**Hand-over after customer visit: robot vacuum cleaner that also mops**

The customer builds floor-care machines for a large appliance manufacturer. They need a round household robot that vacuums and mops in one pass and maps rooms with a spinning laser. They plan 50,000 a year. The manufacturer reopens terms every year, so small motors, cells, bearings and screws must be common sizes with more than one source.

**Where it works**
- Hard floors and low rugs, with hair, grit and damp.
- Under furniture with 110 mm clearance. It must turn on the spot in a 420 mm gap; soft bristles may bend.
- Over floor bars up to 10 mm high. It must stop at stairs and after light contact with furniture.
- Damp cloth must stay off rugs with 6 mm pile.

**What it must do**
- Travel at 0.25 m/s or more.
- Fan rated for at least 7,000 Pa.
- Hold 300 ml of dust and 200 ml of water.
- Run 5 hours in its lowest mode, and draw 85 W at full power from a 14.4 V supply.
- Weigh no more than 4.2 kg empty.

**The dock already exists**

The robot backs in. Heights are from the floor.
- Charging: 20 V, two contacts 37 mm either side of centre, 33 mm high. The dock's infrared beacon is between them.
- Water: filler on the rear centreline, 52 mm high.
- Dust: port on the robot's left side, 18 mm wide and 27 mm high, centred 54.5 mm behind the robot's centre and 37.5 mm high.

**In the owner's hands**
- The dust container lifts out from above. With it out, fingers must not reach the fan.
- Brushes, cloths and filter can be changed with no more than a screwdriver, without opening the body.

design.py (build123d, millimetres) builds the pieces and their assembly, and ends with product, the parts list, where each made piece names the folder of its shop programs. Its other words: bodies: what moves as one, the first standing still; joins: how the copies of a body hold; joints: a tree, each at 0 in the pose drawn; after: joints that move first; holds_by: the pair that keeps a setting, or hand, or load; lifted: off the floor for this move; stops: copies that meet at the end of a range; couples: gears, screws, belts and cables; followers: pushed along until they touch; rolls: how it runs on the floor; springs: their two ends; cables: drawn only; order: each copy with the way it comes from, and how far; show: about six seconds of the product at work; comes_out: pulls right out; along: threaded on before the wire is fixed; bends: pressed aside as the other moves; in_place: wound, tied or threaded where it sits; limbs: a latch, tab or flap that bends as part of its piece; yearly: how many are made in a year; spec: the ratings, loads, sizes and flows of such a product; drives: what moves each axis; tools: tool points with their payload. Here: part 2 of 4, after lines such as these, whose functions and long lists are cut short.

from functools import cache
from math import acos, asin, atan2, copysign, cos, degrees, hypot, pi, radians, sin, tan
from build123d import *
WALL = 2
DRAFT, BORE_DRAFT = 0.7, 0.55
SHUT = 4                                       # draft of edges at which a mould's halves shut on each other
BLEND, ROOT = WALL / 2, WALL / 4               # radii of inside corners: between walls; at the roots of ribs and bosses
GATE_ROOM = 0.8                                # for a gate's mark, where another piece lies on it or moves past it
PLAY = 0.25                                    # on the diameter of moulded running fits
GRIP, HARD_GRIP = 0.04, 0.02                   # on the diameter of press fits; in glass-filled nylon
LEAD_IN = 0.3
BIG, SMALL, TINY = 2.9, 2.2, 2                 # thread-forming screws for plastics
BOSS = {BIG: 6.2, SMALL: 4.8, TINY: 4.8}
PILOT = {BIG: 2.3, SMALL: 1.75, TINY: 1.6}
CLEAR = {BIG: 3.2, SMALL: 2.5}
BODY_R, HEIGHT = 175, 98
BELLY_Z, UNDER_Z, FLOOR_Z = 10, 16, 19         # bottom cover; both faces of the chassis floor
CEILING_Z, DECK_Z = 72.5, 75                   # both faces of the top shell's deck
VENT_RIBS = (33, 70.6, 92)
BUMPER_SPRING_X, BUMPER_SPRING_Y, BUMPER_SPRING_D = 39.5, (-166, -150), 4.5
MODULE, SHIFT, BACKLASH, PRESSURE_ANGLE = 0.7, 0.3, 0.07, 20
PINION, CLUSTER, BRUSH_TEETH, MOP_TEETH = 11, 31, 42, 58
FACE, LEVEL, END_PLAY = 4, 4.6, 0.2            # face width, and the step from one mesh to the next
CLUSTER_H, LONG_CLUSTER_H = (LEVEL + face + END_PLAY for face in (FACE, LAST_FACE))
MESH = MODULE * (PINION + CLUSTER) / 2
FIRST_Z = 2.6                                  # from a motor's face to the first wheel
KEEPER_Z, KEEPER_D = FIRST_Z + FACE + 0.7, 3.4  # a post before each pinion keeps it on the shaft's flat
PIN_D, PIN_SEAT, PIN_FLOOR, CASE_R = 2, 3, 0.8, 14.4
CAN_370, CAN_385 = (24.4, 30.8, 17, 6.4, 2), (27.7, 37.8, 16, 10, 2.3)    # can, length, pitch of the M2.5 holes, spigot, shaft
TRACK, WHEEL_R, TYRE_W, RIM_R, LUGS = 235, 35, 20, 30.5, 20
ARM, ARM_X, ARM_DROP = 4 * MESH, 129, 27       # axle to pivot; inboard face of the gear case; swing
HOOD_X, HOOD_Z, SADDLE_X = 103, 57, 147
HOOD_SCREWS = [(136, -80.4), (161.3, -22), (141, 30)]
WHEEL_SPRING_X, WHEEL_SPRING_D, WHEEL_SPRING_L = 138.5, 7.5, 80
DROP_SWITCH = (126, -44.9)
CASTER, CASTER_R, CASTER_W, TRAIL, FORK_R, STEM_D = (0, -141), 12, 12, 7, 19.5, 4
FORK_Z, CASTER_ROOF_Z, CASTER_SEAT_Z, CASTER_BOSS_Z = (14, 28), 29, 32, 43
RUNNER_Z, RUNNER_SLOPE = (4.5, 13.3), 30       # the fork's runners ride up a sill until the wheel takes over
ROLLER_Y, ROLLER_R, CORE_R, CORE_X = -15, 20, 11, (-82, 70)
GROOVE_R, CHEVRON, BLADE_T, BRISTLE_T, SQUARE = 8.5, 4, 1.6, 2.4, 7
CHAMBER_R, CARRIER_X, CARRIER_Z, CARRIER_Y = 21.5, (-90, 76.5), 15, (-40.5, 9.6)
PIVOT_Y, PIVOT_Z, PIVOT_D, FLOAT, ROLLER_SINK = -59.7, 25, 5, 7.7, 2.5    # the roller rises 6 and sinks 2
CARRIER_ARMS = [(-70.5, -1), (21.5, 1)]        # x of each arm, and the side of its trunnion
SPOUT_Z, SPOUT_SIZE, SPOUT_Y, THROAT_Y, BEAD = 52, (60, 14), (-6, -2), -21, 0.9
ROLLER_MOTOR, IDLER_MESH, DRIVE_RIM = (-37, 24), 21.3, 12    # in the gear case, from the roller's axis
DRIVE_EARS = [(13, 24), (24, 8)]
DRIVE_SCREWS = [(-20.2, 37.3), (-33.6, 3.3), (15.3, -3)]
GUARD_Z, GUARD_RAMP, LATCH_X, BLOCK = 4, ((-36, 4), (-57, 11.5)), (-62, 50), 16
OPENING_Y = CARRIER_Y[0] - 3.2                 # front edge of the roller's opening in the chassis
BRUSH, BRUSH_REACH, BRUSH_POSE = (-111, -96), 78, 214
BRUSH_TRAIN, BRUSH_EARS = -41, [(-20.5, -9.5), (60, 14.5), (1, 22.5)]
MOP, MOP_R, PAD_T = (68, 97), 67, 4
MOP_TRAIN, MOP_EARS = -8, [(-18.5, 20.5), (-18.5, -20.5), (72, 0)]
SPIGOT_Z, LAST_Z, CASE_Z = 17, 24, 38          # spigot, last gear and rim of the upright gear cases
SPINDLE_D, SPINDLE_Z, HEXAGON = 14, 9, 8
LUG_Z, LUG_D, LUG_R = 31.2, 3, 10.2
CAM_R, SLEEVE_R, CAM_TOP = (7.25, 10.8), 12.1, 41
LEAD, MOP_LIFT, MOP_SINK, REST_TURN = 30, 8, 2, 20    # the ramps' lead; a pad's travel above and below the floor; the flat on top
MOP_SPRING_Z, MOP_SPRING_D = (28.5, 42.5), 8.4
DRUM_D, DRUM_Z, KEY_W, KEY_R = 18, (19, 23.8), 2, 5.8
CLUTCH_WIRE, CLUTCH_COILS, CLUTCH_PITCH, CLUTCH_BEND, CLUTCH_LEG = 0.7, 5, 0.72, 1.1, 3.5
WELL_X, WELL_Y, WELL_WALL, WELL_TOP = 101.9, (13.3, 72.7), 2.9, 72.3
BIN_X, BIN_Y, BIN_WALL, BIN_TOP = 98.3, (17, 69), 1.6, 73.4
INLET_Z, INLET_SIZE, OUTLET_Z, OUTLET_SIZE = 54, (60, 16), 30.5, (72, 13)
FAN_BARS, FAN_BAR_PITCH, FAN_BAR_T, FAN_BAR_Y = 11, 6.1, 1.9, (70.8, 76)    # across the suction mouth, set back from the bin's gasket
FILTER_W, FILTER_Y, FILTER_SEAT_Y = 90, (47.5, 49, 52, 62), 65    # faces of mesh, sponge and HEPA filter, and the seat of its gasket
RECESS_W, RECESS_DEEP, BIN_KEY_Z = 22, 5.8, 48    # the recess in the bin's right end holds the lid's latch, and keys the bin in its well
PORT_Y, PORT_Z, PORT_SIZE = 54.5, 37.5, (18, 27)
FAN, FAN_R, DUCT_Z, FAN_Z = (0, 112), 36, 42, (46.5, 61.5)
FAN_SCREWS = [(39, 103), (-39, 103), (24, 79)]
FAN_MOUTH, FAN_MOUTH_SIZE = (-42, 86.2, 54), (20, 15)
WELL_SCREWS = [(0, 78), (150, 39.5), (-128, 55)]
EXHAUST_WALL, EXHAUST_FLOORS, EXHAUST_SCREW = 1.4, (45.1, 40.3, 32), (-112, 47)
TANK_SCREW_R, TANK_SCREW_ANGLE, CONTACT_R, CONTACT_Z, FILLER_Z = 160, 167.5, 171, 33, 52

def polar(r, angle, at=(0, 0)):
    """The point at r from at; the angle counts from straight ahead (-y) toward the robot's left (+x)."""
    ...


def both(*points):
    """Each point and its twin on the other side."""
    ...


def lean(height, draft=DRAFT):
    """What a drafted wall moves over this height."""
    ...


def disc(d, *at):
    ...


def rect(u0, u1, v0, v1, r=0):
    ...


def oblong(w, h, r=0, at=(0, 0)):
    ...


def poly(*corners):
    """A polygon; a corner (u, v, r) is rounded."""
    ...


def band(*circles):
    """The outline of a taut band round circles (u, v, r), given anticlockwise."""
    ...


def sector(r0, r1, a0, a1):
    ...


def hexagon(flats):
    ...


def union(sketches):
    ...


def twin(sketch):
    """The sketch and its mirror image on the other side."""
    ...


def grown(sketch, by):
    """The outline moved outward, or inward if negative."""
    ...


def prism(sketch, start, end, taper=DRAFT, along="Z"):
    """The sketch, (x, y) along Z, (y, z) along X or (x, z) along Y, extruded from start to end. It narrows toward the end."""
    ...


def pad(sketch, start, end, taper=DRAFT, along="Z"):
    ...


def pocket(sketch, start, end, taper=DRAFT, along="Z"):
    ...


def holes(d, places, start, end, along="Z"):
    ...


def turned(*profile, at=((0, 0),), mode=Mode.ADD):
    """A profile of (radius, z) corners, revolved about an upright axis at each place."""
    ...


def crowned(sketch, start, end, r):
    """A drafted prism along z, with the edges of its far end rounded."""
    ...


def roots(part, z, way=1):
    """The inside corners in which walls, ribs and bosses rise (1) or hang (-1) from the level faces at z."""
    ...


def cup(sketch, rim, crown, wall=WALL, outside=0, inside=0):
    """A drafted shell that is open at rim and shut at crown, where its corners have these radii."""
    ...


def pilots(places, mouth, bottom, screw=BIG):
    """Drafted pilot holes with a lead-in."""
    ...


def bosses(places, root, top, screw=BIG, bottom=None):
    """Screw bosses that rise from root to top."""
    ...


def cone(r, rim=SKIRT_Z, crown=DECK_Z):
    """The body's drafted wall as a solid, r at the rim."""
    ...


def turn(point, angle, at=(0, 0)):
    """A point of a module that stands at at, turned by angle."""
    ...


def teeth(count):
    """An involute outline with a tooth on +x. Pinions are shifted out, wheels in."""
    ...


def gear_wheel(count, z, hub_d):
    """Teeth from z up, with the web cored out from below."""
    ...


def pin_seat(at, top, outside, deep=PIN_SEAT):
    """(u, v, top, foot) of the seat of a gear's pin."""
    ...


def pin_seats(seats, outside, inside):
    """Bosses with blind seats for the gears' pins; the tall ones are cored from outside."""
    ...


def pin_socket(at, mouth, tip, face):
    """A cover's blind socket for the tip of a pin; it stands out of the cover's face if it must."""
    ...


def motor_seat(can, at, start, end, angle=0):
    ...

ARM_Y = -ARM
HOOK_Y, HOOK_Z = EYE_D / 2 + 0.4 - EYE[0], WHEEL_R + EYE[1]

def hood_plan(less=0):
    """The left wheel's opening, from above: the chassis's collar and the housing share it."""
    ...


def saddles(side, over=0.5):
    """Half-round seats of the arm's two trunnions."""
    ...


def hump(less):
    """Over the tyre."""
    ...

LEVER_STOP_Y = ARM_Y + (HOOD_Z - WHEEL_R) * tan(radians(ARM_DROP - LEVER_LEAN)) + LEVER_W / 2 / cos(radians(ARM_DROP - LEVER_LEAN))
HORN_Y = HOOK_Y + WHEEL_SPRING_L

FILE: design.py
def make_left_wheel_housing():
    with BuildPart() as p:
        add(crowned(hood_plan(), WHEEL_R, HOOD_Z, BLEND + WALL))
        add(hump(0))
        fillet(roots(p.part, HOOD_Z), BLEND)
        ears = [band((x, y, 3.5), (x - 4 * (x > 140), y + 5 * (y < -70), 3.5)) for x, y in HOOD_SCREWS]
        pad(union(ears), WHEEL_R, WHEEL_R + WALL, 0)
        add(crowned(hood_plan(WALL), WHEEL_R, HOOD_Z - WALL, BLEND), mode=Mode.SUBTRACT)
        add(hump(WALL), mode=Mode.SUBTRACT)
        add(saddles(1), mode=Mode.SUBTRACT)
        holes(CLEAR[BIG], HOOD_SCREWS, WHEEL_R, WHEEL_R + WALL)
        pocket(rect(ARM_X - 0.8, WHEEL_SPRING_X + 3, ARM_Y - 11.5, LEVER_STOP_Y), HOOD_Z - WALL, HOOD_Z, 0)    # the lever's slot ends the drop
        pad(rect(135, 137, -14, 0) + rect(132.6, 137, -8, -6), HOOD_Z - WALL, WHEEL_R + CASE_R - 0.05)    # the arm rests on these ribs
        # the spring's hook drops over this horn onto its foot, which is tied to the hump, and the deck above shuts it in
        pad(rect(WHEEL_SPRING_X - 5, WHEEL_SPRING_X + 3.2, HORN_Y, HORN_Y + 2.4) + oblong(2.9, 5, at=(WHEEL_SPRING_X, HORN_Y + 2.5)), HOOD_Z - 1.5, HOOK_Z - 0.6)
        pad(oblong(2.6, 4, 0.8, (WHEEL_SPRING_X, HORN_Y + 2.5)), HOOK_Z - 0.6, CEILING_Z - 0.4)
        screw, peg = switch_holes(DROP_SWITCH)
        pad(disc(BOSS[TINY], screw), HOOD_Z - WALL, HOOD_Z - 4.8, 0)
        pilots([screw], HOOD_Z, HOOD_Z - 4.8, TINY)
        pad(disc(TINY - 0.1, peg), HOOD_Z, HOOD_Z + 3, 0)
        pad(rect(WHEEL_SPRING_X + 4.2, WHEEL_SPRING_X + 6, -42, 8), HOOD_Z, HOOK_Z + 6)    # keeps the leads off the spring
        fillet(roots(p.part, HOOD_Z).filter_by_position(Axis.X, WHEEL_SPRING_X + 4, SADDLE_X), ROOT)
        fillet(roots(p.part, WHEEL_R + WALL).filter_by(lambda e: e.length > 5), ROOT)
    return p.part


def make_right_wheel_housing():
    with BuildPart() as p:
        add(mirror(make_left_wheel_housing(), Plane.YZ, mode=Mode.PRIVATE))
    return p.part


def coil(d, wire, length):
    """A coil spring, as fitted."""
    with BuildPart() as p:
        pad(disc(d) - disc(d - 2 * wire), 0, length, 0)
    return p.part


# A wheel's spring gives 8.7 N at the tyre, and 5.7 N at full drop; the tyre carries 15 to 17 N, and 8 to 11 N while the mops press.
# The bumper trips at 4 N. A mop's spring gives 3.2 N on the floor, and 5 N lifted.
WHEEL_WIRE, BUMPER_WIRE, MOP_WIRE = 0.9, 0.4, 0.5


def make_wheel_spring():
    """It ends at the faces of the lever's lug and the horn; its hooks go through the one and round the other"""
    return coil(WHEEL_SPRING_D, WHEEL_WIRE, WHEEL_SPRING_L)


def make_bumper_spring():
    return coil(BUMPER_SPRING_D, BUMPER_WIRE, BUMPER_SPRING_Y[1] - BUMPER_SPRING_Y[0])


def make_mop_spring():
    return coil(MOP_SPRING_D, MOP_WIRE, MOP_SPRING_Z[1] - MOP_SPRING_Z[0])


# ---------------------------------------------------------------- caster, about its swivel axis
def fork_bore():
    """The pin's seats in the cheeks."""
    return [prism(disc(3 - 2 * GRIP, (TRAIL, CASTER_R)), 0, side * 45, 0, "X")[0] for side in (1, -1)]


def fork_gap():
    """The wheel's way through the back of the skirt."""
    return prism(rect(-CASTER_W / 2 - 0.8, CASTER_W / 2 + 0.8, 0, FORK_R + 1), FORK_Z[0], 21, SHUT)


def make_caster_fork():
    (rim, roof), (low, high), inside = FORK_Z, RUNNER_Z, FORK_R - 1.7
    knee = (high - low) / tan(radians(RUNNER_SLOPE)) - inside
    with BuildPart() as p:
        turned((inside, rim), (FORK_R, rim), (FORK_R - lean(roof - rim), roof, 3), (4.5, roof), (4.5, CASTER_SEAT_Z - 1), (4, CASTER_SEAT_Z),
               (0, CASTER_SEAT_Z), (0, roof - WALL), (inside - lean(roof - rim), roof - WALL, 1.5))
        add(fork_gap(), mode=Mode.SUBTRACT)
        with BuildPart():    # two cheeks and a keel, whose lower edges are the runners
            pad((twin(rect(CASTER_W / 2 + 0.3, CASTER_W / 2 + 0.8 + WALL, -20, 20)) + rect(-1.1, 1.1, -20, TRAIL - CASTER_R - 0.8)) & disc(2 * FORK_R - 2), roof - WALL + 0.5, low, BORE_DRAFT)
            side = poly((-FORK_R, roof), (-FORK_R, rim + 0.3), (-inside, high), (knee, low), (TRAIL + 3, low), (inside, high), (FORK_R, rim + 0.3), (FORK_R, roof))
            add(prism(side, -FORK_R, FORK_R, 0, "X"), mode=Mode.INTERSECT)
        half = CASTER_W / 2 + GATE_ROOM
        pocket(band((TRAIL, CASTER_R, 3), (TRAIL, 0, 3.2)), -half, half, 0, "X")    # grooves for the gate mark on the wheel's hub
        pocket(disc(STEM_D + 0.03), roof - WALL, CASTER_SEAT_Z, BORE_DRAFT)
        add(fork_bore(), mode=Mode.SUBTRACT)
    return p.part


def make_caster_wheel():
    w, bore = CASTER_W / 2, 1.5 + PLAY / 2
    half = [(bore, 0), (bore + 0.07, w), (3.3, w), (3.5, 1), (CASTER_R - 2.8, 1), (CASTER_R - 2.6, w), (CASTER_R - 1.4, w), (CASTER_R - 0.1, 2.5, 6), (CASTER_R, 0)]
    with BuildPart() as p:
        turned(*half, *[(c[0], -c[1], *c[2:]) for c in half[-2:0:-1]])
    return p.part


STEM_Z, CLIP_Z, CLIP_GROOVE = (FORK_Z[1] - WALL, CASTER_BOSS_Z + 3), (CASTER_BOSS_Z + 0.2, CASTER_BOSS_Z + 0.85), 3.2


def stem_profile():
    r, (low, high) = STEM_D / 2, STEM_Z
    return [(0, low - 1.5), (3.5, low - 1.5), (3.5, low), (r, low), (r, high - 0.4), (r - 0.4, high), (0, high)]


def make_caster_stem():
    with BuildPart() as p:
        turned(*stem_profile())
        pocket(disc(STEM_D + 1) - disc(CLIP_GROOVE), *CLIP_Z, 0)
    return p.part


# ---------------------------------------------------------------- roller and its floating carrier
def chamber(r, start, end):
    """The roller's trough, seen along x: round above, drafted below."""
    return prism(band((ROLLER_Y, ROLLER_R, r), (ROLLER_Y, ROLLER_R - 60, r + 1)), start, end, 0, "X")[0]


def drive_pilots():
    face = Plane.YZ.offset(CARRIER_X[1])
    r = PILOT[SMALL] / 2
    return [face * Pos(ROLLER_Y + u, ROLLER_R + v, -5.2) * Solid.make_cone(r - 0.06, r, 5.2) for u, v in DRIVE_EARS]


def spout_plan(more=0):
    return oblong(SPOUT_SIZE[0] + 2 * more, SPOUT_SIZE[1] + 2 * more, 3 + more, (0, SPOUT_Z))


def carrier_seats():
    """Open seats for the bearing block and for the gear case's spigot."""
    (x0, x1), half = CARRIER_X, BLOCK / 2 + 0.05
    block = poly((ROLLER_Y - half - 0.3, 0), (ROLLER_Y + half + 0.3, 0), (ROLLER_Y + half, ROLLER_R + half), (ROLLER_Y - half, ROLLER_R + half))
    return prism(block, x0 - 2, x0 + 3, 0, "X") + prism(band((ROLLER_Y, ROLLER_R, 8.6), (ROLLER_Y, 0, 8.9)), x1 - 3, x1, 0, "X")


FLANGE_X = CARRIER_X[0] - 1.2


def block_collar():
    """The end wall leans out round the bearing block's seat."""
    half = BLOCK / 2 + 3
    return prism(rect(FLANGE_X, CARRIER_X[0] + WALL, ROLLER_Y - half, ROLLER_Y + half), CARRIER_Z, ROLLER_R + half - 1, SHUT)


def spout_bore():
    return prism(spout_plan(-1.8), SPOUT_Y[1], SPOUT_Y[0] - 3, along="Y")


THROAT_Z, BEAD_Z = ROLLER_R + CHAMBER_R - 3, SPOUT_Z - SPOUT_SIZE[1] / 2 + 3
FOOT_Z = turn((OPENING_Y - PIVOT_Y, FLOOR_Z - PIVOT_Z), ROLLER_SINK, (PIVOT_Y, PIVOT_Z))[1]


def spout_bead():
    """Over the top and down both sides of the spout's end; the bellows' neck lies behind it."""
    rings = [(Plane.XZ.offset(back - SPOUT_Y[1]) * spout_plan(out)).wire() for back, out in ((0, BEAD), (0.4, BEAD), (0.4 + BEAD, -0.1))]
    return Solid.make_loft(rings, ruled=True) & prism(oblong(200, 200), BEAD_Z, CEILING_Z, 0)[0]


def make_roller_carrier():
    (x0, x1), (y0, y1), top = CARRIER_X, CARRIER_Y, SPOUT_Z + SPOUT_SIZE[1] / 2
    within = lambda a, b: prism(rect(a, b, -60, 40), CARRIER_Z, 60)[0]
    with BuildPart() as p:
        add(chamber(CHAMBER_R + WALL, x0 - 1, x1) & within(x0, x1 + 2))
        pad(rect(FLANGE_X, x1, y0, y1), CARRIER_Z, CARRIER_Z + WALL, 0)
        add(block_collar())
        # throat and spout
        pad(rect(-SPOUT_SIZE[0] / 2 - 0.3, SPOUT_SIZE[0] / 2 + 0.3, THROAT_Y, SPOUT_Y[0]), THROAT_Z, top + 0.2)
        pad(spout_plan(), SPOUT_Y[0] - 1, SPOUT_Y[1], 0, "Y")
        add(spout_bead())
        # bosses for the gear case
        for u, v in DRIVE_EARS:
            pad(rect(x1 - 6.6, x1 + 1, ROLLER_Y + u - 3.2, ROLLER_Y + u + 2.3), CARRIER_Z, ROLLER_R + v + 2.3)
        pocket(rect(x1, x1 + 5, -60, 40), CARRIER_Z, 60, 0)
        add(drive_pilots(), mode=Mode.SUBTRACT)
        # arms with trunnions; their feet are the lower stop
        for x, side in CARRIER_ARMS:
            for end in (PIVOT_Z + 5.5, PIVOT_Z - 3):
                pad(rect(x - 1.5, x + 1.5, PIVOT_Y - 4, y0 + 7), PIVOT_Z, end)
            pad(rect(x - 1.4, x + 1.4, y0 - 8, y0 + 4), PIVOT_Z - 3, FOOT_Z)
            pad(rect(x - 1.3, x + 1.3, y0 - 0.6, y0 + 4), FOOT_Z, CARRIER_Z + WALL)
            pad(disc(PIVOT_D, (PIVOT_Y, PIVOT_Z)), x, x + side * 5.5, 0, "X")
        trough = (chamber(CHAMBER_R, x0, x1) & within(x0 + WALL, x1 - WALL)).solid()
        add(trough.fillet(BLEND, trough.edges().filter_by(lambda e: e.center().Z > CARRIER_Z + 1 and abs(e.tangent_at().X) < 0.5)), mode=Mode.SUBTRACT)
        add(crowned(rect(WALL - SPOUT_SIZE[0] / 2, SPOUT_SIZE[0] / 2 - WALL, THROAT_Y + WALL, SPOUT_Y[0] - WALL, 1.5), THROAT_Z, top - WALL + 0.3, BLEND), mode=Mode.SUBTRACT)
        add(spout_bore() + carrier_seats(), mode=Mode.SUBTRACT)
    return p.part


def clamp_points(x, side):
    """The screw and the peg of a trunnion's clamp."""
    return (x + side * 5, PIVOT_Y + 7), (x + side * 5, PIVOT_Y - 6)


CLAMP_Z, CLAMP_T = PIVOT_Z + PIVOT_D / 2 + PLAY / 2, 3


def make_pivot_clamp():
    with BuildPart() as p:
        pad(band((0, 7, 3.1), (0, -6, 3.1)), 0, CLAMP_T)
        holes(CLEAR[BIG], [(0, 7)], 0, CLAMP_T)
        holes(2.2, [(0, -6)], 0, CLAMP_T)
    return p.part


CATCH_Z, CATCH_RAMP = CARRIER_Z + WALL + 0.05, 0.75


def latches(front, rear):
    """Two profiles of (outward from the carrier's flange, z) at each latch; their flanks taper."""
    profiles = [poly(*[(y + out * u, z) for u, z in profile]) for y, out, profile in zip(CARRIER_Y, (-1, 1), (front, rear))]
    return [(prism(profile, x - 6, x + 6, 0, "X")[0] & prism(rect(x - 5.5, x + 5.5, -60, 30), GUARD_Z, 25, SHUT)[0]).solid() for x in LATCH_X for profile in profiles]


def latch_windows(into=0):
    """The room under each hook, which widens down through the sole."""
    return latches(*[[(0.2 + into, GUARD_Z), (0.2 + into, CATCH_Z + CATCH_RAMP), (-0.6, CATCH_Z + CATCH_RAMP), (-back, GUARD_Z)] for back in (1.55, 1.25)])


def guard_top():
    """(y, z) of the sole's upper face, from front to back. The sole slopes up under the belly, so that a sill lifts the carrier."""
    knee, nose = ((y, z + WALL) for y, z in GUARD_RAMP)
    return [nose, (*knee, 8), (CARRIER_Y[1] + 2.2, GUARD_Z + WALL)]


def make_roller_guard():
    (x0, x1), y1, deck, catch = CARRIER_X, CARRIER_Y[1], GUARD_Z + WALL, CATCH_Z
    with BuildPart() as p:
        pad(poly(*guard_top(), (y1 + 0.6, GUARD_Z), *GUARD_RAMP), x0 - 5, x1 + 5, 0, "X")
        frame = rect(x0, x1 - 0.3, ROLLER_Y - CHAMBER_R - 1.9, ROLLER_Y + CHAMBER_R + 1.9, 3.4)
        pad(frame, deck, CARRIER_Z)
        fillet(roots(p.part, deck).filter_by(lambda e: e.is_interior), BLEND)
        pocket(rect(x1 - 0.1, x1 + 5, -80, 40), 0, CARRIER_Z, 0)
        add(crowned(grown(frame, -1.8), CARRIER_Z, deck, BLEND), mode=Mode.SUBTRACT)
        pocket(rect(CORE_X[0] - 2.5, CORE_X[1] + 2.5, ROLLER_Y - 15.7, ROLLER_Y + 15.7, 2), GUARD_Z, deck, 0)
        # the end walls keep the bearing block in and pass the drive
        half = BLOCK / 2
        pocket(poly((ROLLER_Y - half - 0.2, ROLLER_R - half - 0.1), (ROLLER_Y + half + 0.2, ROLLER_R - half - 0.1), (ROLLER_Y + half + 0.6, 20), (ROLLER_Y - half - 0.6, 20)), x0 - 1, x0 + 3, 0, "X")
        pocket(disc(17.6, (ROLLER_Y, ROLLER_R)), x1 - 3, x1, 0, "X")
        # four latches hook over the carrier's flange; their ramps let go at 10 N each
        add(latch_windows(), mode=Mode.SUBTRACT)
        hook = lambda root, t: [(0.2, root), (0.2 + t, root), (t - 0.15, catch + 3), (0.4, catch + 3), (-0.6, catch + 1.1), (-0.6, catch + CATCH_RAMP), (0.05, catch)]
        add(latches(hook(deck + 1, 1.4), hook(deck, 1.5)))
    return p.part


LIP_L, LIP_SECTION = 156, [(0, 0), (4.5, 0), (4.5, -1), (1.2, -1), (0.9, -2.8), (0, -2.8)]


def make_guard_lip():
    """A rubber profile along x that scrapes dirt into the roller. The carrier rides on it once the roller presses 0.9 into the floor."""
    with BuildPart() as p:
        pad(poly(*LIP_SECTION), -LIP_L / 2, LIP_L / 2, 0, "X")
    return p.part


# The roller's own frame: its axis is x, and the origin lies in the middle of the core.
CORE_L, CORE_MID, CORE_BORE, CAP_D, COLLAR, CORE_WEB = CORE_X[1] - CORE_X[0], sum(CORE_X) / 2, 14.6, 26, 2.5, 6


def chevron(thick, r0, r1):
    """A V-shaped strip that stands on +z, between two radii: it sweeps dirt to the middle."""
    x, t = CORE_L / 2, thick / 2
    plan = poly((-x, CHEVRON - t), (0, -CHEVRON - t), (x, CHEVRON - t), (x, CHEVRON + t), (0, t - CHEVRON), (-x, CHEVRON + t))
    return prism(plan, 0, r1, 0)[0] & prism(disc(2 * r1) - disc(2 * r0), -x, x, 0, "X")[0]


def blade_root():
    """The grooves of both blades, and the window through the core's middle web that joins them."""
    window = [s for side in (1, -1) for s in prism(oblong(CORE_WEB - 3.6, 2 * CHEVRON + 2.4), side * CORE_R, 0, BORE_DRAFT, "Y")]
    return (Part() + window + [Rot(X=a) * chevron(BLADE_T, GROOVE_R, CORE_R + 1) for a in (90, 270)]) & core_blank()


def core_blank():
    return prism(disc(2 * CORE_R), -CORE_L / 2, CORE_L / 2, 0, "X")[0]


def core_bores():
    return [prism(disc(CORE_BORE) - rect(CORE_BORE / 2 - 1, 9, -9, 9), side * CORE_L / 2, side * CORE_WEB / 2, BORE_DRAFT, "X")[0] for side in (1, -1)]


def make_roller_core():
    with BuildPart() as p:
        add(core_blank())
        add([Rot(X=a) * chevron(BRISTLE_T, GROOVE_R, CORE_R + 1) for a in (0, 180)] + core_bores(), mode=Mode.SUBTRACT)
        add(blade_root(), mode=Mode.SUBTRACT)
    return p.part


def cut_tongues():
    """Both ends of a strip are cut back to tongues, which lie under the caps' collars."""
    for side in (1, -1):
        pocket(disc(2 * ROLLER_R + 2) - disc(2 * CORE_R), side * CORE_L / 2, side * (CORE_L / 2 - COLLAR - 0.2), 0, "X")


def make_roller_blade():
    """Both blades, moulded onto the core in one shot: they bond to their grooves over the whole length, and are one through its web."""
    with BuildPart() as p:
        add(blade_root())
        add([Rot(X=a) * chevron(BLADE_T, CORE_R - 1, ROLLER_R) for a in (90, 270)])
        cut_tongues()
    return p.part


def make_bristle_strip():
    with BuildPart() as p:
        add(chevron(BRISTLE_T - 0.1, GROOVE_R, ROLLER_R))
        cut_tongues()
    return p.part


def roller_cap():
    """A flange at z = 0; below it a collar, and a plug whose flat takes the torque."""
    plug = disc(CORE_BORE - 0.1) - rect(CORE_BORE / 2 - 1.05, 9, -9, 9)
    pad(disc(CAP_D), WALL, -COLLAR)
    holes(2 * CORE_R + 0.1, [(0, 0)], -COLLAR, 0)
    pad(plug, 0, -8, BORE_DRAFT)
    pocket(grown(plug, -1.7), -8, 0)


def make_drive_cap():
    """Its square is tapered, so that the roller tilts out of the socket once the guard is off."""
    with BuildPart() as p:
        roller_cap()
        pad(oblong(SQUARE, SQUARE, 1), WALL, 7)
        pad(oblong(SQUARE - 2 * lean(5), SQUARE - 2 * lean(5), 1 - lean(5)), 7, 13, 8)
        pocket(oblong(3.2, 3.2, 0.5), 0, 9)
    return p.part


def make_idle_cap():
    with BuildPart() as p:
        roller_cap()
        turned((0, WALL), (2.6, WALL), (2.5, 7), (2.02, 7), (1.98, 10.7), (1.7, 11), (0, 11))
        pocket(disc(2.4), 0, 5)
    return p.part


FELT = (22, 10.5, 2)


def make_felt_ring():
    with BuildPart() as p:
        pad(disc(FELT[0]) - disc(FELT[1]), 0, FELT[2], 0)
    return p.part


def make_bearing_block():
    """Its flange, at z = 0, lies inside the carrier's end wall; +z points outward."""
    with BuildPart() as p:
        pad(oblong(BLOCK + 4, BLOCK + 4, 6), 0, -1.5, 0)
        pad(oblong(BLOCK, BLOCK, 5.5), 0, 6)
        holes(6.8, [(0, 0)], -1.5, 1.2)
        pocket(disc(9.02), 6, 1.2, BORE_DRAFT)
    return p.part


# The gear case's own frame: the origin is on the roller's axis at the carrier's end; x, y, z lie along y, z, x.
def idler_at():
    far, near = hypot(*ROLLER_MOTOR), 2 * MESH
    corner = acos((IDLER_MESH ** 2 + far ** 2 - near ** 2) / (2 * IDLER_MESH * far))
    return turn((IDLER_MESH, 0), degrees(atan2(ROLLER_MOTOR[1], ROLLER_MOTOR[0]) - corner))


IDLER = idler_at()
DRIVE_SHAFTS = [ROLLER_MOTOR, tuple((a + b) / 2 for a, b in zip(ROLLER_MOTOR, IDLER)), IDLER, (0, 0)]
DRIVE_ANGLE = degrees(atan2(IDLER[1] - ROLLER_MOTOR[1], IDLER[0] - ROLLER_MOTOR[0]))
DRIVE_COVER_T, DRIVE_PIN = 1.8, 14
DRIVE_SEATS = [pin_seat(at, FIRST_Z - END_PLAY, 0) for at in DRIVE_SHAFTS[1:3]]


def drive_plan(less=0):
    return band((0, 0, CASE_R - less), (*IDLER, CASE_R - less), (*ROLLER_MOTOR, CASE_R - less))


def make_roller_gear_case():
    with BuildPart() as p:
        pad(drive_plan() + disc(BOSS[SMALL] + 0.3, *DRIVE_SCREWS), 0, DRIVE_RIM)
        pad(union(band((u, v, 3), (0.3 * u - 2, 0.6 * v, 4)) for u, v in DRIVE_EARS), 0, WALL, 0)
        add(crowned(drive_plan(WALL - 0.2), DRIVE_RIM, WALL, BLEND), mode=Mode.SUBTRACT)
        pad(disc(17), 0, -1.8, 0)
        pocket(disc(13 + PLAY + 0.1), WALL, -1.8, BORE_DRAFT)
        motor_seat(CAN_385, ROLLER_MOTOR, 0, WALL, DRIVE_ANGLE)
        pin_seats(DRIVE_SEATS, 0, WALL)
        holes(CLEAR[SMALL], DRIVE_EARS, 0, WALL)
        pilots(DRIVE_SCREWS, DRIVE_RIM, WALL, SMALL)
    return p.part


def make_roller_gear_cover():
    with BuildPart() as p:
        pad(drive_plan(0.15) + disc(BOSS[SMALL] + 0.2, *DRIVE_SCREWS), 0, DRIVE_COVER_T, 0)
        pad(disc(8), 0, -0.6, 0)
        pad(disc(5, *DRIVE_SHAFTS[1:3]), 0, -0.4, 0)
        pad(disc(KEEPER_D, ROLLER_MOTOR), 0, KEEPER_Z - DRIVE_RIM)
        holes(5 + PLAY, [(0, 0)], -1, DRIVE_COVER_T)
        for u, v, _, foot in DRIVE_SEATS:
            pin_socket((u, v), -0.4, foot + DRIVE_PIN - DRIVE_RIM, DRIVE_COVER_T)
        holes(CLEAR[SMALL], DRIVE_SCREWS, 0, DRIVE_COVER_T)
    return p.part


def make_socket_gear():
    z = FIRST_Z + LEVEL
    with BuildPart() as p:
        pad(teeth(CLUSTER), z, z + FACE, 0)
        pad(disc(15), z, WALL + END_PLAY)
        pad(disc(13), WALL + END_PLAY, -1.8, BORE_DRAFT)
        pad(disc(5), z + FACE, DRIVE_RIM + DRIVE_COVER_T, 0)
        pocket(disc(15.6) - disc(8.4), z + FACE, z + FACE - 1.5, 0)
        pocket(oblong(SQUARE + 0.2, SQUARE + 0.2, 0.9), -1.8, CORE_X[1] + 13 + END_PLAY - CARRIER_X[1])
        pocket(disc(2), DRIVE_RIM + DRIVE_COVER_T, z + 1.5)
    return p.part


BELLOWS_Y, FOLD, FOLDS, STRETCH = WELL_Y[0] - 0.2, 4.5, 3, 0.3
BELLOWS_SKIN = 1.7    # square to the spout; the folds' flanks are about half as thick


def bellows_rows(out):
    """(y, middle, offset from the spout's outline) of the skin's inside, or its outside. Its folds hold 31 of skin; the full float takes 20."""
    neck, mouth, steps = SPOUT_Y[1] - BEAD - 0.6, BELLOWS_Y - 1.9, 2 * FOLDS
    folds = [(neck + (mouth - neck) * k / steps, SPOUT_Z + (INLET_Z - SPOUT_Z) * k / steps, FOLD * (k % 2) - STRETCH + k / steps) for k in range(steps + 1)]
    return [(y, z, offset + out) for y, z, offset in [(SPOUT_Y[0] + 0.3, *folds[0][1:]), *folds, (BELLOWS_Y, *folds[-1][1:])]]


def bellows_ring(z, offset):
    return Pos(Y=z - SPOUT_Z) * spout_plan(offset)


def bellows_skin(out):
    return Solid.make_loft([(Plane.XZ.offset(-y) * bellows_ring(z, offset)).wire() for y, z, offset in bellows_rows(out)], ruled=True)


def make_bellows():
    """Of 30 Shore A, so that the carrier floats under its own weight. Its neck is bonded to the spout, and its flange to the well."""
    with BuildPart() as p:
        add(bellows_skin(BELLOWS_SKIN))
        pad(bellows_ring(*bellows_rows(3.5)[-1][1:]), BELLOWS_Y, BELLOWS_Y - 1.2, 0, "Y")
        add(bellows_skin(0), mode=Mode.SUBTRACT)
    return p.part


# ---------------------------------------------------------------- upright gear cases of side brush and mops
# Their own frame: the origin is on the floor under the last gear, and +x leads to the motor.
def upright_shafts(count):
    last = MODULE * (PINION + count) / 2
    return [(last + 2 * MESH, 0), (last + MESH, 0), (last, 0), (0, 0)]


def upright_plan(count, less=0):
    return band((0, 0, MODULE * count / 2 + 3.4 - less), (*upright_shafts(count)[0], CASE_R - less))


def upright_ears(count, ears):
    motor = upright_shafts(count)[0][0]
    return union(band((u, v, 3.4), (u + 0.4 * (min(max(u, 0), motor) - u), 0.6 * v, 4)) for u, v in ears)


UPRIGHT_TOPS = [LAST_Z + FACE + 2 * LEVEL, LAST_Z + FACE + LEVEL]    # of the two cluster gears, which hang pinion down
UPRIGHT_PINS = [14, 18]
MOTOR_Z = CASE_Z + WALL
UPRIGHT_MOTORS = [turn(upright_shafts(BRUSH_TEETH)[0], BRUSH_TRAIN, BRUSH), *both(turn(upright_shafts(MOP_TEETH)[0], MOP_TRAIN, MOP))]


def upright_seats(count):
    return [pin_seat(at, z - CLUSTER_H - END_PLAY, FLOOR_Z) for at, z in zip(upright_shafts(count)[1:3], UPRIGHT_TOPS)]


def upright_case(count, ears):
    pad(upright_ears(count, ears), CASE_Z, CASE_Z - WALL, 0)
    cup(upright_plan(count), CASE_Z, FLOOR_Z, WALL, BLEND + WALL, BLEND)
    holes(CLEAR[BIG], ears, CASE_Z - WALL, CASE_Z)
    pin_seats(upright_seats(count), FLOOR_Z, FLOOR_Z + WALL)
    pad(disc(KEEPER_D, upright_shafts(count)[0]), FLOOR_Z + WALL, MOTOR_Z - KEEPER_Z)


def upright_cover(count, ears):
    shafts = upright_shafts(count)
    pad(upright_plan(count) + upright_ears(count, ears), CASE_Z, MOTOR_Z, 0)
    pad(upright_plan(count, WALL + 0.1) - upright_plan(count, WALL + 1.1), CASE_Z, CASE_Z - 0.6, 0)
    holes(CLEAR[BIG], ears, CASE_Z, MOTOR_Z)
    motor_seat(CAN_370, shafts[0], CASE_Z, MOTOR_Z)
    for (u, v, _, foot), z, length in zip(upright_seats(count), UPRIGHT_TOPS, UPRIGHT_PINS):
        pad(disc(5, (u, v)), CASE_Z, z + END_PLAY)
        pin_socket((u, v), z + END_PLAY, foot + length, MOTOR_Z)


BRUSH_SHAFT, BRUSH_HUB_Z = 9, (6, 16)


def make_brush_case():
    with BuildPart() as p:
        upright_case(BRUSH_TEETH, BRUSH_EARS)
        pad(disc(BRUSH_SHAFT + 4), FLOOR_Z + WALL, LAST_Z - END_PLAY, 0)
        pad(disc(BRUSH_SHAFT + 4), FLOOR_Z, SPIGOT_Z, 0)
        pocket(disc(BRUSH_SHAFT + PLAY), LAST_Z - END_PLAY, SPIGOT_Z, BORE_DRAFT)
    return p.part


def make_brush_cover():
    with BuildPart() as p:
        upright_cover(BRUSH_TEETH, BRUSH_EARS)
        holes(5 + PLAY, [(0, 0)], CASE_Z, MOTOR_Z)
    return p.part

def make_brush_gear():
    stub = BRUSH_HUB_Z[0] + 4.6
    with BuildPart() as p:
        gear_wheel(BRUSH_TEETH, LAST_Z, BRUSH_SHAFT + 3)
        pad(disc(BRUSH_SHAFT), LAST_Z, BRUSH_HUB_Z[1] + 0.3, BORE_DRAFT)
        pad(hexagon(6.5), BRUSH_HUB_Z[1] + 0.3, stub)
        pad(disc(7.2), LAST_Z + FACE, CASE_Z - END_PLAY)
        pad(disc(5), CASE_Z - END_PLAY, MOTOR_Z, 0)
        pocket(disc(2.8), MOTOR_Z, LAST_Z - 1)
        pilots([(0, 0)], stub, stub + 9.5)
    return p.part


TUFT_ROOT, TUFT_W, TUFT_T = (6.5, 17), 3, 1.6


def arms(r0, r1, w):
    return union(Rot(Z=k * 120) * rect(r0, r1, -w / 2, w / 2) for k in range(3))


def tuft_seats():
    return prism(arms(*TUFT_ROOT, TUFT_W), BRUSH_HUB_Z[0], BRUSH_HUB_Z[0] + TUFT_T, 0)


def make_brush_hub():
    low, high = BRUSH_HUB_Z
    with BuildPart() as p:
        turned((3.2, low), (4.6, low), (4.8, low + 3.2), (10, low + 3.2), (10.2, low), (12, low), (11.9, low + 4.8, 1), (5.6, low + 4.8),
               (5.5, high), (0, high), (0, low + 2.6), (3.15, low + 2.6))
        pad(arms(4, TUFT_ROOT[1], TUFT_W + 2.8), low, low + 2.8, 0)
        pad(arms(4, 11, TUFT_W + 2.8), low + 2.8, low + 4, 0)
        add(tuft_seats(), mode=Mode.SUBTRACT)
        pocket(hexagon(6.6), high, low + 4.6)
        holes(CLEAR[BIG], [(0, 0)], low + 2.6, low + 4.6)
    return p.part


def make_tuft():
    """A bundle of bristles along +x: it bends down to the floor and splays."""
    z = BRUSH_HUB_Z[0] + TUFT_T / 2
    row = lambda x, y, w, mid, t: (Plane.YZ.offset(x) * oblong(w, t, at=(y, mid))).wire()
    with BuildPart() as p:
        pad(oblong(TUFT_W - 0.06, TUFT_T, at=(0, z)), TUFT_ROOT[0], TUFT_ROOT[1], 0, "X")
        add(Solid.make_loft([row(TUFT_ROOT[1], 0, TUFT_W - 0.06, z, TUFT_T), row(32, 0, 4.5, 4.6, TUFT_T), row(48, 0, 6, 1.2, TUFT_T)], ruled=True))
        for k in (-1, 0, 1):
            add(Solid.make_loft([row(48, 2 * k, 1.9, 1.2, TUFT_T), row(BRUSH_REACH - abs(k), 4.2 * k, 3.4, 0.6, 1)], ruled=True))
    return p.part


# The mop's lift. The spindle slides on two keys in a drum, and a wrap spring lets the drum turn forward only, against 15 N mm.
# Forward, the walls at the ramps' feet drive the spindle's two lugs, and the mop spring presses the pad down. Backward, the drum is locked:
# the lugs climb the ramps with 55 N mm onto a flat rest, and the motor's current tells when they meet the wall at its end.
SEAL_Z, SEAL = SPIGOT_Z + 1, (20.2, 13.5, 1.2)
HUB_D, CUP_D, CUP_TOP = 20, 31, LAST_Z + FACE - WALL - END_PLAY
CLUTCH_R = (DRUM_D + CLUTCH_WIRE) / 2
CLUTCH_H = CLUTCH_COILS * CLUTCH_PITCH + CLUTCH_WIRE
SINK_TURN, LIFT_TURN = 360 * MOP_SINK / LEAD, 360 * MOP_LIFT / LEAD + REST_TURN
DOME_Z = MOP_SPRING_Z[1] + WALL


def make_mop_case():
    """Its cup holds seal, drum and clutch spring, whose leg lies in the slot; the cup's rim carries the cam gear."""
    slot_end, slot = CLUTCH_R + CLUTCH_BEND + CLUTCH_LEG + 0.2, CLUTCH_WIRE + 0.2
    with BuildPart() as p:
        upright_case(MOP_TEETH, MOP_EARS)
        pad(disc(HUB_D + 4.2) + rect(-slot_end - 1.4, 0, -2.2, 2.2), FLOOR_Z + WALL, CUP_TOP)
        fillet(roots(p.part, FLOOR_Z + WALL), BLEND)
        pad(disc(CUP_D), FLOOR_Z, SPIGOT_Z, 0)
        pocket(disc(HUB_D + PLAY + 0.1), CUP_TOP, SEAL_Z, BORE_DRAFT)
        fillet(roots(p.part, FLOOR_Z, -1), ROOT)
        pocket(rect(-slot_end, 0, -slot / 2, slot / 2), CUP_TOP, DRUM_Z[0], BORE_DRAFT)
        holes(SPINDLE_D + 0.1, [(0, 0)], SPIGOT_Z, SEAL_Z)
    return p.part


def make_spindle_seal():
    """A greased felt ring under the drum; it hugs the drafted spindle over the whole lift."""
    return die_cut(disc(SEAL[0]), SEAL[2], disc(SEAL[1]))


def spindle_keys(more=0):
    return union(Rot(Z=a) * rect(-KEY_W / 2 - more, KEY_W / 2 + more, KEY_R - more, DRUM_D / 2 - 1) for a in (0, 180))


def make_clutch_drum():
    low, high = DRUM_Z
    with BuildPart() as p:
        pad(disc(DRUM_D), low, high, 0)
        chamfer(p.edges().filter_by(GeomType.CIRCLE), LEAD_IN)
        pocket(disc(SPINDLE_D + PLAY) - spindle_keys(), low, high, BORE_DRAFT)
    return p.part


def make_clutch_spring():
    """Close right-handed coils with one leg along -x at the top. The right mop takes it upside down."""
    r, z, x = CLUTCH_WIRE / 2, (CLUTCH_H - CLUTCH_WIRE) / 2, -CLUTCH_R - CLUTCH_BEND
    start = Vector(-CLUTCH_R, CLUTCH_BEND, z)
    with BuildPart() as p:
        turned(*[(CLUTCH_R + u * r, v * CLUTCH_H / 2, 0.9 * r) for u, v in ((-1, -1), (1, -1), (1, 1), (-1, 1))])
        with BuildLine() as leg:
            Line(TangentArc(start, (x, 0, z), tangent=(0, -1, 0)) @ 1, (x - CLUTCH_LEG, 0, z))
        with BuildSketch(Plane(start, z_dir=(0, 1, 0))):
            Circle(r - 0.02)
        sweep(path=leg.line)
    return p.part


def make_mop_cover():
    with BuildPart() as p:
        upright_cover(MOP_TEETH, MOP_EARS)
        turned((0, MOTOR_Z), (SLEEVE_R + 2.1, MOTOR_Z), (SLEEVE_R + 1.9, DOME_Z, 1), (0, DOME_Z))
        spring = MOP_SPRING_D / 2 - MOP_WIRE - 0.3
        turned((0, CASE_Z), (SLEEVE_R + 0.1, CASE_Z), (SLEEVE_R + 0.05, CAM_TOP + END_PLAY), (CAM_R[0] + 0.3, CAM_TOP + END_PLAY), (CAM_R[0] + 0.3, MOP_SPRING_Z[1]),
               (spring, MOP_SPRING_Z[1]), (spring - 0.2, MOP_SPRING_Z[1] - 1.5), (0, MOP_SPRING_Z[1] - 1.5), mode=Mode.SUBTRACT)
    return p.part


def make_left_cam_gear():
    """Two right-handed ramps in a sleeve, each with a flat rest on top; the spindle's lugs lie on the x axis."""
    (inner, outer), top = CAM_R, LAST_Z + FACE
    edge = degrees(asin(LUG_D / 2 / inner))
    start, end = -SINK_TURN - edge - 0.8, LIFT_TURN + edge + 0.2
    level, rest = LUG_Z - LUG_D / 2 / cos(atan2(LEAD, 2 * pi * inner)), LUG_Z - LUG_D / 2 + MOP_LIFT
    section = lambda a: (Rot(Z=a) * Plane.XZ.location * rect(inner - 2, outer + 1, LAST_Z, level + LEAD * a / 360)).wire()
    ramp = Solid.make_loft([section(start - 4 + (end - start + 8) * k / 18) for k in range(19)]) & prism(disc(2 * SLEEVE_R + 2), 0, rest, 0)[0]
    way = prism(sector(inner - 1, outer, 90 + start, 90 + end), CAM_TOP, top - 0.5, BORE_DRAFT)[0] - ramp
    with BuildPart() as p:
        gear_wheel(MOP_TEETH, LAST_Z, HUB_D)
        pad(disc(2 * SLEEVE_R), top, CAM_TOP)
        add([Rot(Z=a) * way for a in (0, 180)], mode=Mode.SUBTRACT)
        turned((0, LAST_Z), (inner - 0.12, LAST_Z), (inner + 0.05, CAM_TOP), (0, CAM_TOP), mode=Mode.SUBTRACT)
    return p.part


def make_right_cam_gear():
    with BuildPart() as p:
        add(mirror(make_left_cam_gear(), Plane.XZ, mode=Mode.PRIVATE))
    return p.part


MAGNET_Z = SPINDLE_Z + 15


def make_mop_spindle():
    with BuildPart() as p:
        pad(disc(SPINDLE_D), LUG_Z, SPINDLE_Z, BORE_DRAFT)
        pad(disc(SPINDLE_D), LUG_Z, LUG_Z + 2.3, 0)
        pad(disc(LUG_D, (0, LUG_Z)), -LUG_R, LUG_R, 0, "X")
        pocket(spindle_keys(0.3), SPINDLE_Z, DRUM_Z[1] + MOP_SINK + 0.5, BORE_DRAFT)
        pocket(disc(MOP_SPRING_D + 0.8), LUG_Z + 2.3, MOP_SPRING_Z[0])
        pocket(hexagon(HEXAGON + 0.2), SPINDLE_Z, MAGNET_Z, BORE_DRAFT)
        holes(6.1, [(0, 0)], MAGNET_Z, MAGNET_Z + 3)
    return p.part


STEM_TOP, STEM_PILOT, DISC_R = MAGNET_Z - 2.45, 10.2, MOP_R - 4    # a screw's head on the stem is the magnet's keeper


def make_mop_disc():
    top = PAD_T + WALL
    with BuildPart() as p:
        pad(disc(2 * DISC_R), PAD_T, top, 0)
        pad(disc(2 * DISC_R) - disc(2 * DISC_R - 3) + (disc(82) - disc(79)) + [Rot(Z=a) * rect(5, DISC_R - 1, -0.7, 0.7) for a in range(0, 360, 60)], top, top + 1.2, 0)
        pocket(union(sector(42, 54, a + 36, a + 84) for a in range(0, 360, 60)), PAD_T, top, 0)    # water drips through these
        pad(disc(13), top, SPINDLE_Z, 0)
        pad(hexagon(HEXAGON), SPINDLE_Z, STEM_TOP, BORE_DRAFT)
        pad(disc(36) - disc(33), PAD_T, PAD_T - 2, 0)    # centres the pad
        pocket(disc(8.6), PAD_T, SPINDLE_Z - 1.8)
        pocket(disc(4.6), SPINDLE_Z - 1.8, STEM_TOP - STEM_PILOT)
        pilots([(0, 0)], STEM_TOP, STEM_TOP - STEM_PILOT)
    return p.part


PAD_HOLE = 36.4


def make_mop_pad():
    with BuildPart() as p:
        pad(disc(2 * MOP_R) - disc(PAD_HOLE), 0, PAD_T, 0)
    return p.part


# ---------------------------------------------------------------- bin, well, ducts and tank
def well_room():
    return prism(rect(WELL_WALL - WELL_X, WELL_X - WELL_WALL, WELL_Y[0] + WELL_WALL, WELL_Y[1] - WELL_WALL, 2.5), FLOOR_Z - 1, WELL_TOP + 1, -DRAFT)[0]


def suction_plan(less=0):
    return rect(less - 42.6, 42.6 - less, WELL_Y[1] - 6, 107 - less, 4 - less) + disc(60 - 2 * less, FAN)


def dust_plan(less=0):
    half = PORT_SIZE[0] / 2 + WALL + 0.5 - less
    return rect(WELL_X - 6, 190, PORT_Y - half, PORT_Y + half)


DUST_TOP = PORT_Z + PORT_SIZE[1] / 2 + WALL


def suction_mouth(less=0):
    """Of the size of the bin's outlet; a sill on the chassis closes it below."""
    (w, h), rear = OUTLET_SIZE, WELL_Y[1]
    half = w / 2 + lean(OUTLET_Z - h / 2 - FLOOR_Z, SHUT) - less
    return prism(rect(-half, half, rear - WELL_WALL - 1.4, rear + 2.5), FLOOR_Z, OUTLET_Z + h / 2, SHUT)


def suction_room():
    return suction_mouth() + crowned(suction_plan(WALL) & rect(-60, 60, WELL_Y[1] + 0.3, 200), FLOOR_Z, DUCT_Z - WALL, BLEND)


def dust_bore():
    """It widens from the well outward, and is open below."""
    half = PORT_SIZE[0] / 2 + 0.1
    return prism(rect(PORT_Y - half, PORT_Y + half, 0, DUST_TOP - WALL - 0.4, BLEND), WELL_X - 6, 2 * WELL_X, -BORE_DRAFT, "X")


def inlet(more=0):
    return oblong(INLET_SIZE[0] + 2 * more, INLET_SIZE[1] + 2 * more, 4 + more, (0, INLET_Z))


def bellows_seat():
    return bellows_ring(*bellows_rows(4)[-1][1:])


def inlet_bore():
    return prism(inlet(0.2), BELLOWS_Y - 1, WELL_Y[0] + 4, 2, "Y")


def make_bin_well():
    """The bin's well with the suction duct behind it and the dock's dust duct at its left. The chassis floor closes both ducts."""
    centre, left, right = WELL_SCREWS
    with BuildPart() as p:
        pad(rect(-WELL_X, WELL_X, *WELL_Y, 5), FLOOR_Z, WELL_TOP)
        pad(suction_plan(), FLOOR_Z, DUCT_Z)
        fillet(roots(p.part, DUCT_Z).filter_by(lambda e: e.is_interior), BLEND)
        add(prism(dust_plan(), FLOOR_Z, DUST_TOP)[0] & cone(BODY_R - WALL - 0.5, FLOOR_Z))
        pad(rect(right[0], 1 - WELL_X, right[1] - 1, right[1] + 1) + rect(left[0] - 1, left[0] + 1, left[1], left[1] + 4.5), FLOOR_Z, FLOOR_Z + 7)
        pad(bellows_seat(), BELLOWS_Y + 1.5, BELLOWS_Y, 0, "Y")
        add(suction_room() + dust_bore() + [well_room()] + inlet_bore(), mode=Mode.SUBTRACT)
        holes(29, [FAN], DUCT_Z - WALL, DUCT_Z)
        with BuildSketch(mode=Mode.PRIVATE) as bars:
            with GridLocations(FAN_BAR_PITCH, 0, FAN_BARS, 1):
                add(rect(-FAN_BAR_T / 2, FAN_BAR_T / 2, *FAN_BAR_Y))
        pad(bars.sketch, DUCT_Z - WALL, OUTLET_Z - OUTLET_SIZE[1] / 2 + 0.5)    # keep fingers from the fan while the bin is out
        guide = BIN_X - lean(BIN_TOP - FLOOR_Z) + 0.1
        pad(union(rect(1 - WELL_X, -guide, y - 1.5, y + 1.5) for y in (BIN_Y[0] + 8, BIN_Y[1] - 8)), FLOOR_Z, 50)    # hold the bin against the dust port's gasket
        pad(rect(1 - WELL_X, RECESS_DEEP - BIN_X - 0.6, BARB_Y - 1.4, BARB_Y + 1.4), FLOOR_Z, BIN_KEY_Z)    # a bin that is turned round stops on this key
        pad(disc(BOSS[BIG] + 0.2, left, right), FLOOR_Z, FLOOR_Z + 9.6)
        pad(disc(BOSS[BIG] + 0.3, centre), DUCT_Z - WALL, FLOOR_Z)
        pilots([left, right], FLOOR_Z, FLOOR_Z + 8.2)
        pilots([centre], FLOOR_Z, DUCT_Z - WALL)
        pad(disc(BOSS[BIG] - 0.4, *FAN_SCREWS), DUCT_Z - WALL, FAN_Z[0] - 9.6)
        bosses(FAN_SCREWS, DUCT_Z, FAN_Z[0], bottom=FAN_Z[0] - 8.2)
    return p.part


def bin_plan(less=0):
    return rect(less - BIN_X, BIN_X - less, BIN_Y[0] + less, BIN_Y[1] - less, 3.6 - less)


def outlet(more=0):
    return oblong(OUTLET_SIZE[0] + 2 * more, OUTLET_SIZE[1] + 2 * more, 2 + more, (0, OUTLET_Z))


FLAP_SIZE, FLAP_T, FLAP_ROOT = (17, 27), 1, 5
BARB_Y, BARB_Z, BARB_W, BARB = sum(BIN_Y) / 2, BIN_TOP - 13, 10, 0.8    # the catches of the bin's lid
BARB_X = BIN_X - BIN_WALL - 0.05 - lean(BIN_TOP - BARB_Z)
CHANNEL_X = FILTER_W / 2 + 0.1
LATCH_W, LATCH_T, LATCH_PAD = 14, 1.6, 10
BIN_GATE = (0, sum(BIN_Y) / 2)


def recess_plan(more=0):
    return rect(-BIN_X - 6, RECESS_DEEP + more - BIN_X, BARB_Y - RECESS_W / 2 - more, BARB_Y + RECESS_W / 2 + more, 1.5 + more)


def recess(more=0):
    """It runs the bin's whole height and widens downward."""
    return prism(recess_plan(more), BIN_TOP, FLOOR_Z, -DRAFT)[0]


def bin_windows():
    """Inlet, outlet, dust port, and the window for the lid's hook."""
    port = oblong(FLAP_SIZE[0] - 4, FLAP_SIZE[1] - FLAP_ROOT - 3, 2, (PORT_Y, PORT_Z - 3))
    return (prism(inlet(-1), BIN_Y[0] - 30, BIN_Y[0] + 3, 0, "Y"), prism(outlet(), BIN_Y[1] + 30, BIN_Y[1] - 3, 0, "Y"),
            prism(port, BIN_X + 30, BIN_X - 3, 0, "X"),
            prism(oblong(BARB_W + 1, 3.5, 0.4, (BARB_Y, BARB_Z - 1.55)), BIN_X + 30, BIN_X - 3, 0, "X"))


def latch_bar():
    """The bin's right wall runs on across the top of the recess; the lid's latch catches under it."""
    low, x = BARB_Z + 0.2, -BIN_X
    side = poly((x, BIN_TOP), (x + BIN_WALL, BIN_TOP), (x + BIN_WALL - lean(BIN_TOP - low), low), (x + lean(BIN_TOP - low), low))
    return prism(side, BARB_Y - RECESS_W / 2 - 1, BARB_Y + RECESS_W / 2 + 1, 0, "Y")


def make_bin():
    floor, side, rear = FLOOR_Z + BIN_WALL, CHANNEL_X, BIN_Y[1] - 0.9
    with BuildPart() as p:
        cup(bin_plan(), BIN_TOP, FLOOR_Z, BIN_WALL, 1.2)    # its lower edge leaves the dust port's gasket a flat seat
        add(recess(BIN_WALL) & prism(bin_plan(0.5), BIN_TOP, FLOOR_Z + 1)[0])
        # two channels, a sill and the lid's rim make the frame for the filters; their gasket seals on it, and keeps them in when the bin is tipped out
        channel = rect(side, side + 2.2, FILTER_Y[0] - 2.3, rear) + rect(side - 3, side + 1, FILTER_Y[0] - 2.3, FILTER_Y[0]) + rect(side - 3, side + 1, FILTER_SEAT_Y, rear + 0.4)
        add((Part() + prism(twin(channel), floor, BIN_TOP - 0.05, BORE_DRAFT)) & prism(bin_plan(0.3), BIN_TOP, FLOOR_Z)[0])
        pad(rect(-side, side, FILTER_SEAT_Y, rear - 0.5), floor, floor + 3, 0)
        # the inside corners are rounded, except in the frame, which holds square filters
        uprights = p.edges().filter_by(lambda e: e.length > BIN_TOP - floor - 4 and abs(e.tangent_at().Z) > 0.99 and e.is_interior)
        fillet((uprights + roots(p.part, floor)).filter_by(lambda e: abs(e.center().X) > side + 1 or not FILTER_Y[0] - 2 < e.center().Y < FILTER_SEAT_Y + 1), BIN_WALL / 2)
        add(recess(), mode=Mode.SUBTRACT)
        add(latch_bar())
        add([s for window in bin_windows() for s in window], mode=Mode.SUBTRACT)
    return p.part


def make_bin_lid():
    grips = twin(rect(60, 84, 26, 42, 2)) + twin(rect(60, 84, 44, 60, 2))
    plug = BIN_WALL + 0.05
    gaps = twin(rect(CHANNEL_X - 3.4, CHANNEL_X + 2.6, BIN_Y[1] - 5, BIN_Y[1])) + recess_plan(plug + BIN_WALL / 2)
    barb = poly((BARB_X - 0.5, BARB_Z), (BARB_X + BARB, BARB_Z), (BARB_X + BARB, BARB_Z - 0.5), (BARB_X - 0.5, BARB_Z - 3.6))
    with BuildPart() as p:
        pad(bin_plan(), BIN_TOP, BIN_TOP + BIN_WALL, 0)
        pad(bin_plan(plug) - bin_plan(plug + 1.4) - gaps + rect(3.4 - CHANNEL_X, CHANNEL_X - 3.4, FILTER_SEAT_Y + 0.5, BIN_Y[1] - plug - 0.5), BIN_TOP, BIN_TOP - 3)
        # A fingertip frees the right latch with 8 N on the pad below its barb. As that end is lifted, the left hook swings out of its window.
        pad(rect(BIN_X - plug - 1.8, BIN_X - plug, BARB_Y - 8, BARB_Y + 8), BIN_TOP, BARB_Z - 5)
        pad(rect(plug - BIN_X, plug + LATCH_T + 0.2 - BIN_X, BARB_Y - LATCH_W / 2, BARB_Y + LATCH_W / 2), BIN_TOP, BARB_Z - LATCH_PAD, BORE_DRAFT)
        pad(twin(barb), BARB_Y - BARB_W / 2, BARB_Y + BARB_W / 2, 0, "Y")
        # finger wells, with a bar between them to lift it by
        add(crowned(twin(rect(58.4, 85.6, 24.4, 61.6, 3.6)), BIN_TOP, BIN_TOP - 14.6, 1.5 * BIN_WALL))
        fillet(roots(p.part, BIN_TOP, -1).filter_by(lambda e: 58 < abs(e.center().X) < 86 and 24 < e.center().Y < 62), BIN_WALL / 2)
        add(crowned(grips, BIN_TOP + BIN_WALL, BIN_TOP - 13, BIN_WALL / 2), mode=Mode.SUBTRACT)
    return p.part


def gasket_outline(size, r):
    return (size[0] + 6, size[1] + 6, r + 3), (*size, r)


GASKET_T = 2    # soft half-closed EPDM foam, 8 kPa at a quarter's squeeze: the bin lifts out with about 12 N
INLET_GASKET, OUTLET_GASKET = gasket_outline(INLET_SIZE, 4), gasket_outline(OUTLET_SIZE, 2)
PORT_GASKET, PORT_GASKET_T = ((24, 34, 4), (FLAP_SIZE[0] + 1, FLAP_SIZE[1] + 1, 2)), 2
FAN_RING = (44, 30, 6)
BATTERY_PAD, SPONGE = (80, 24, 2), (FILTER_W, BIN_TOP - FLOOR_Z - BIN_WALL - 0.1, FILTER_Y[2] - FILTER_Y[1])
FILTER_GASKET, FILTER_GASKET_T = ((*SPONGE[:2], 1), (SPONGE[0] - 10, SPONGE[1] - 10, 2)), 4
MUFFLER, MUFFLER_X = (31.6, 28.6, 6), -149


def die_cut(outline, thick, hole=None):
    with BuildPart() as p:
        pad(outline - hole if hole else outline, 0, thick, 0)
    return p.part


def make_inlet_gasket():
    return die_cut(oblong(*INLET_GASKET[0]), GASKET_T, oblong(*INLET_GASKET[1]))


def make_outlet_gasket():
    return die_cut(oblong(*OUTLET_GASKET[0]), GASKET_T, oblong(*OUTLET_GASKET[1]))


def make_port_gasket():
    return die_cut(oblong(*PORT_GASKET[0]), PORT_GASKET_T, oblong(*PORT_GASKET[1]))


def make_filter_gasket():
    return die_cut(oblong(*FILTER_GASKET[0]), FILTER_GASKET_T, oblong(*FILTER_GASKET[1]))


def make_fan_ring():
    return die_cut(disc(FAN_RING[0]), FAN_RING[2], disc(FAN_RING[1]))


def make_battery_pad():
    return die_cut(oblong(*BATTERY_PAD[:2], 2), BATTERY_PAD[2])


def make_sponge():
    return die_cut(oblong(*SPONGE[:2], 1), SPONGE[2])


def make_muffler():
    return die_cut(oblong(*MUFFLER[:2], 2), MUFFLER[2])


def make_flap():
    return die_cut(oblong(*FLAP_SIZE, 2), FLAP_T)


EXHAUST_TOP, EXHAUST_MOUTH_Y = FAN_Z[1] + 0.05, (VENT_RIBS[0] + 2, VENT_RIBS[1] - 1.8)


def exhaust_plan(less=0):
    """From the fan's mouth, between the well's corner and the right mop's motor, and behind the wheel housing to the vents. Both ends are open."""
    x, (front, rear) = FAN_MOUTH[0] + 3 + 2 * less, EXHAUST_MOUTH_Y
    near, far = (FAN_MOUTH[1] + side * (FAN_MOUTH_SIZE[0] / 2 + EXHAUST_WALL + 0.25) for side in (-1, 1))
    return grown(poly((x, near), (-97.8, near), (-126.7, 42.5), (-137, 42.5), (-147, front), (-190, front), (-190, rear), (-122.7, rear), (-96.4, far, 12), (x, far)), -less)


def exhaust_body(less):
    """Its floor ramps down once past the mop's dome, and again past its gear case."""
    (high, middle, low), inside = EXHAUST_FLOORS, EXHAUST_WALL / 2
    first = poly((-200, middle), (-87, middle, 4), (-84, high, inside), (0, high), (0, 0), (-200, 0))
    second = poly((0, low), (65.5, low, 4), (70.5, middle, inside), (150, middle), (150, 0), (0, 0))
    trough = (prism(exhaust_plan(less), EXHAUST_TOP, low - 1)[0] - prism(grown(second, less), -200, 0, 0, "X") - prism(grown(first, less), 73.5, 150, 0, "Y")).solid()
    floor = {e for f in trough.faces() if f.bounding_box().max.Z < EXHAUST_TOP - 1 for e in f.edges()}
    walls = [f for f in trough.faces() if f.bounding_box().max.Z > EXHAUST_TOP - 1 and abs(f.normal_at().X) < 0.99]
    return trough.fillet(inside + EXHAUST_WALL - less, [e for f in walls for e in f.edges() if e in floor])


def to_vents():
    return cone(BODY_R - WALL - 0.4)


def to_fan():
    """The duct's end on the fan's mouth leans back below."""
    return prism(rect(-200, FAN_MOUTH[0] + 2.9, 0, 150), EXHAUST_TOP, 0, SHUT)[0]


def make_exhaust_duct():
    with BuildPart() as p:
        add(exhaust_body(0) & to_vents() & to_fan())
        add(exhaust_body(EXHAUST_WALL), mode=Mode.SUBTRACT)
    return p.part


def make_exhaust_cover():
    """Welded on; its ear is screwed to a post of the chassis."""
    x, y = EXHAUST_SCREW
    with BuildPart() as p:
        pad(exhaust_plan() + band((x - 8, y + 7, 6), (x, y, 3.6)), EXHAUST_TOP, EXHAUST_TOP + EXHAUST_WALL, 0)
        pad((exhaust_plan(EXHAUST_WALL + 0.1) - exhaust_plan(EXHAUST_WALL + 1.1)) & rect(MUFFLER_X + 1, FAN_MOUTH[0] - 1, 0, 150), EXHAUST_TOP, EXHAUST_TOP - 1, 0)
        add(to_vents(), mode=Mode.INTERSECT)
        holes(CLEAR[BIG], [EXHAUST_SCREW], EXHAUST_TOP, EXHAUST_TOP + EXHAUST_WALL)
    return p.part


TANK_SCREWS = both(polar(TANK_SCREW_R, TANK_SCREW_ANGLE))
TANK_BOSS_D, FILLER_D, TANK_END_X = 6.2, 7, 115
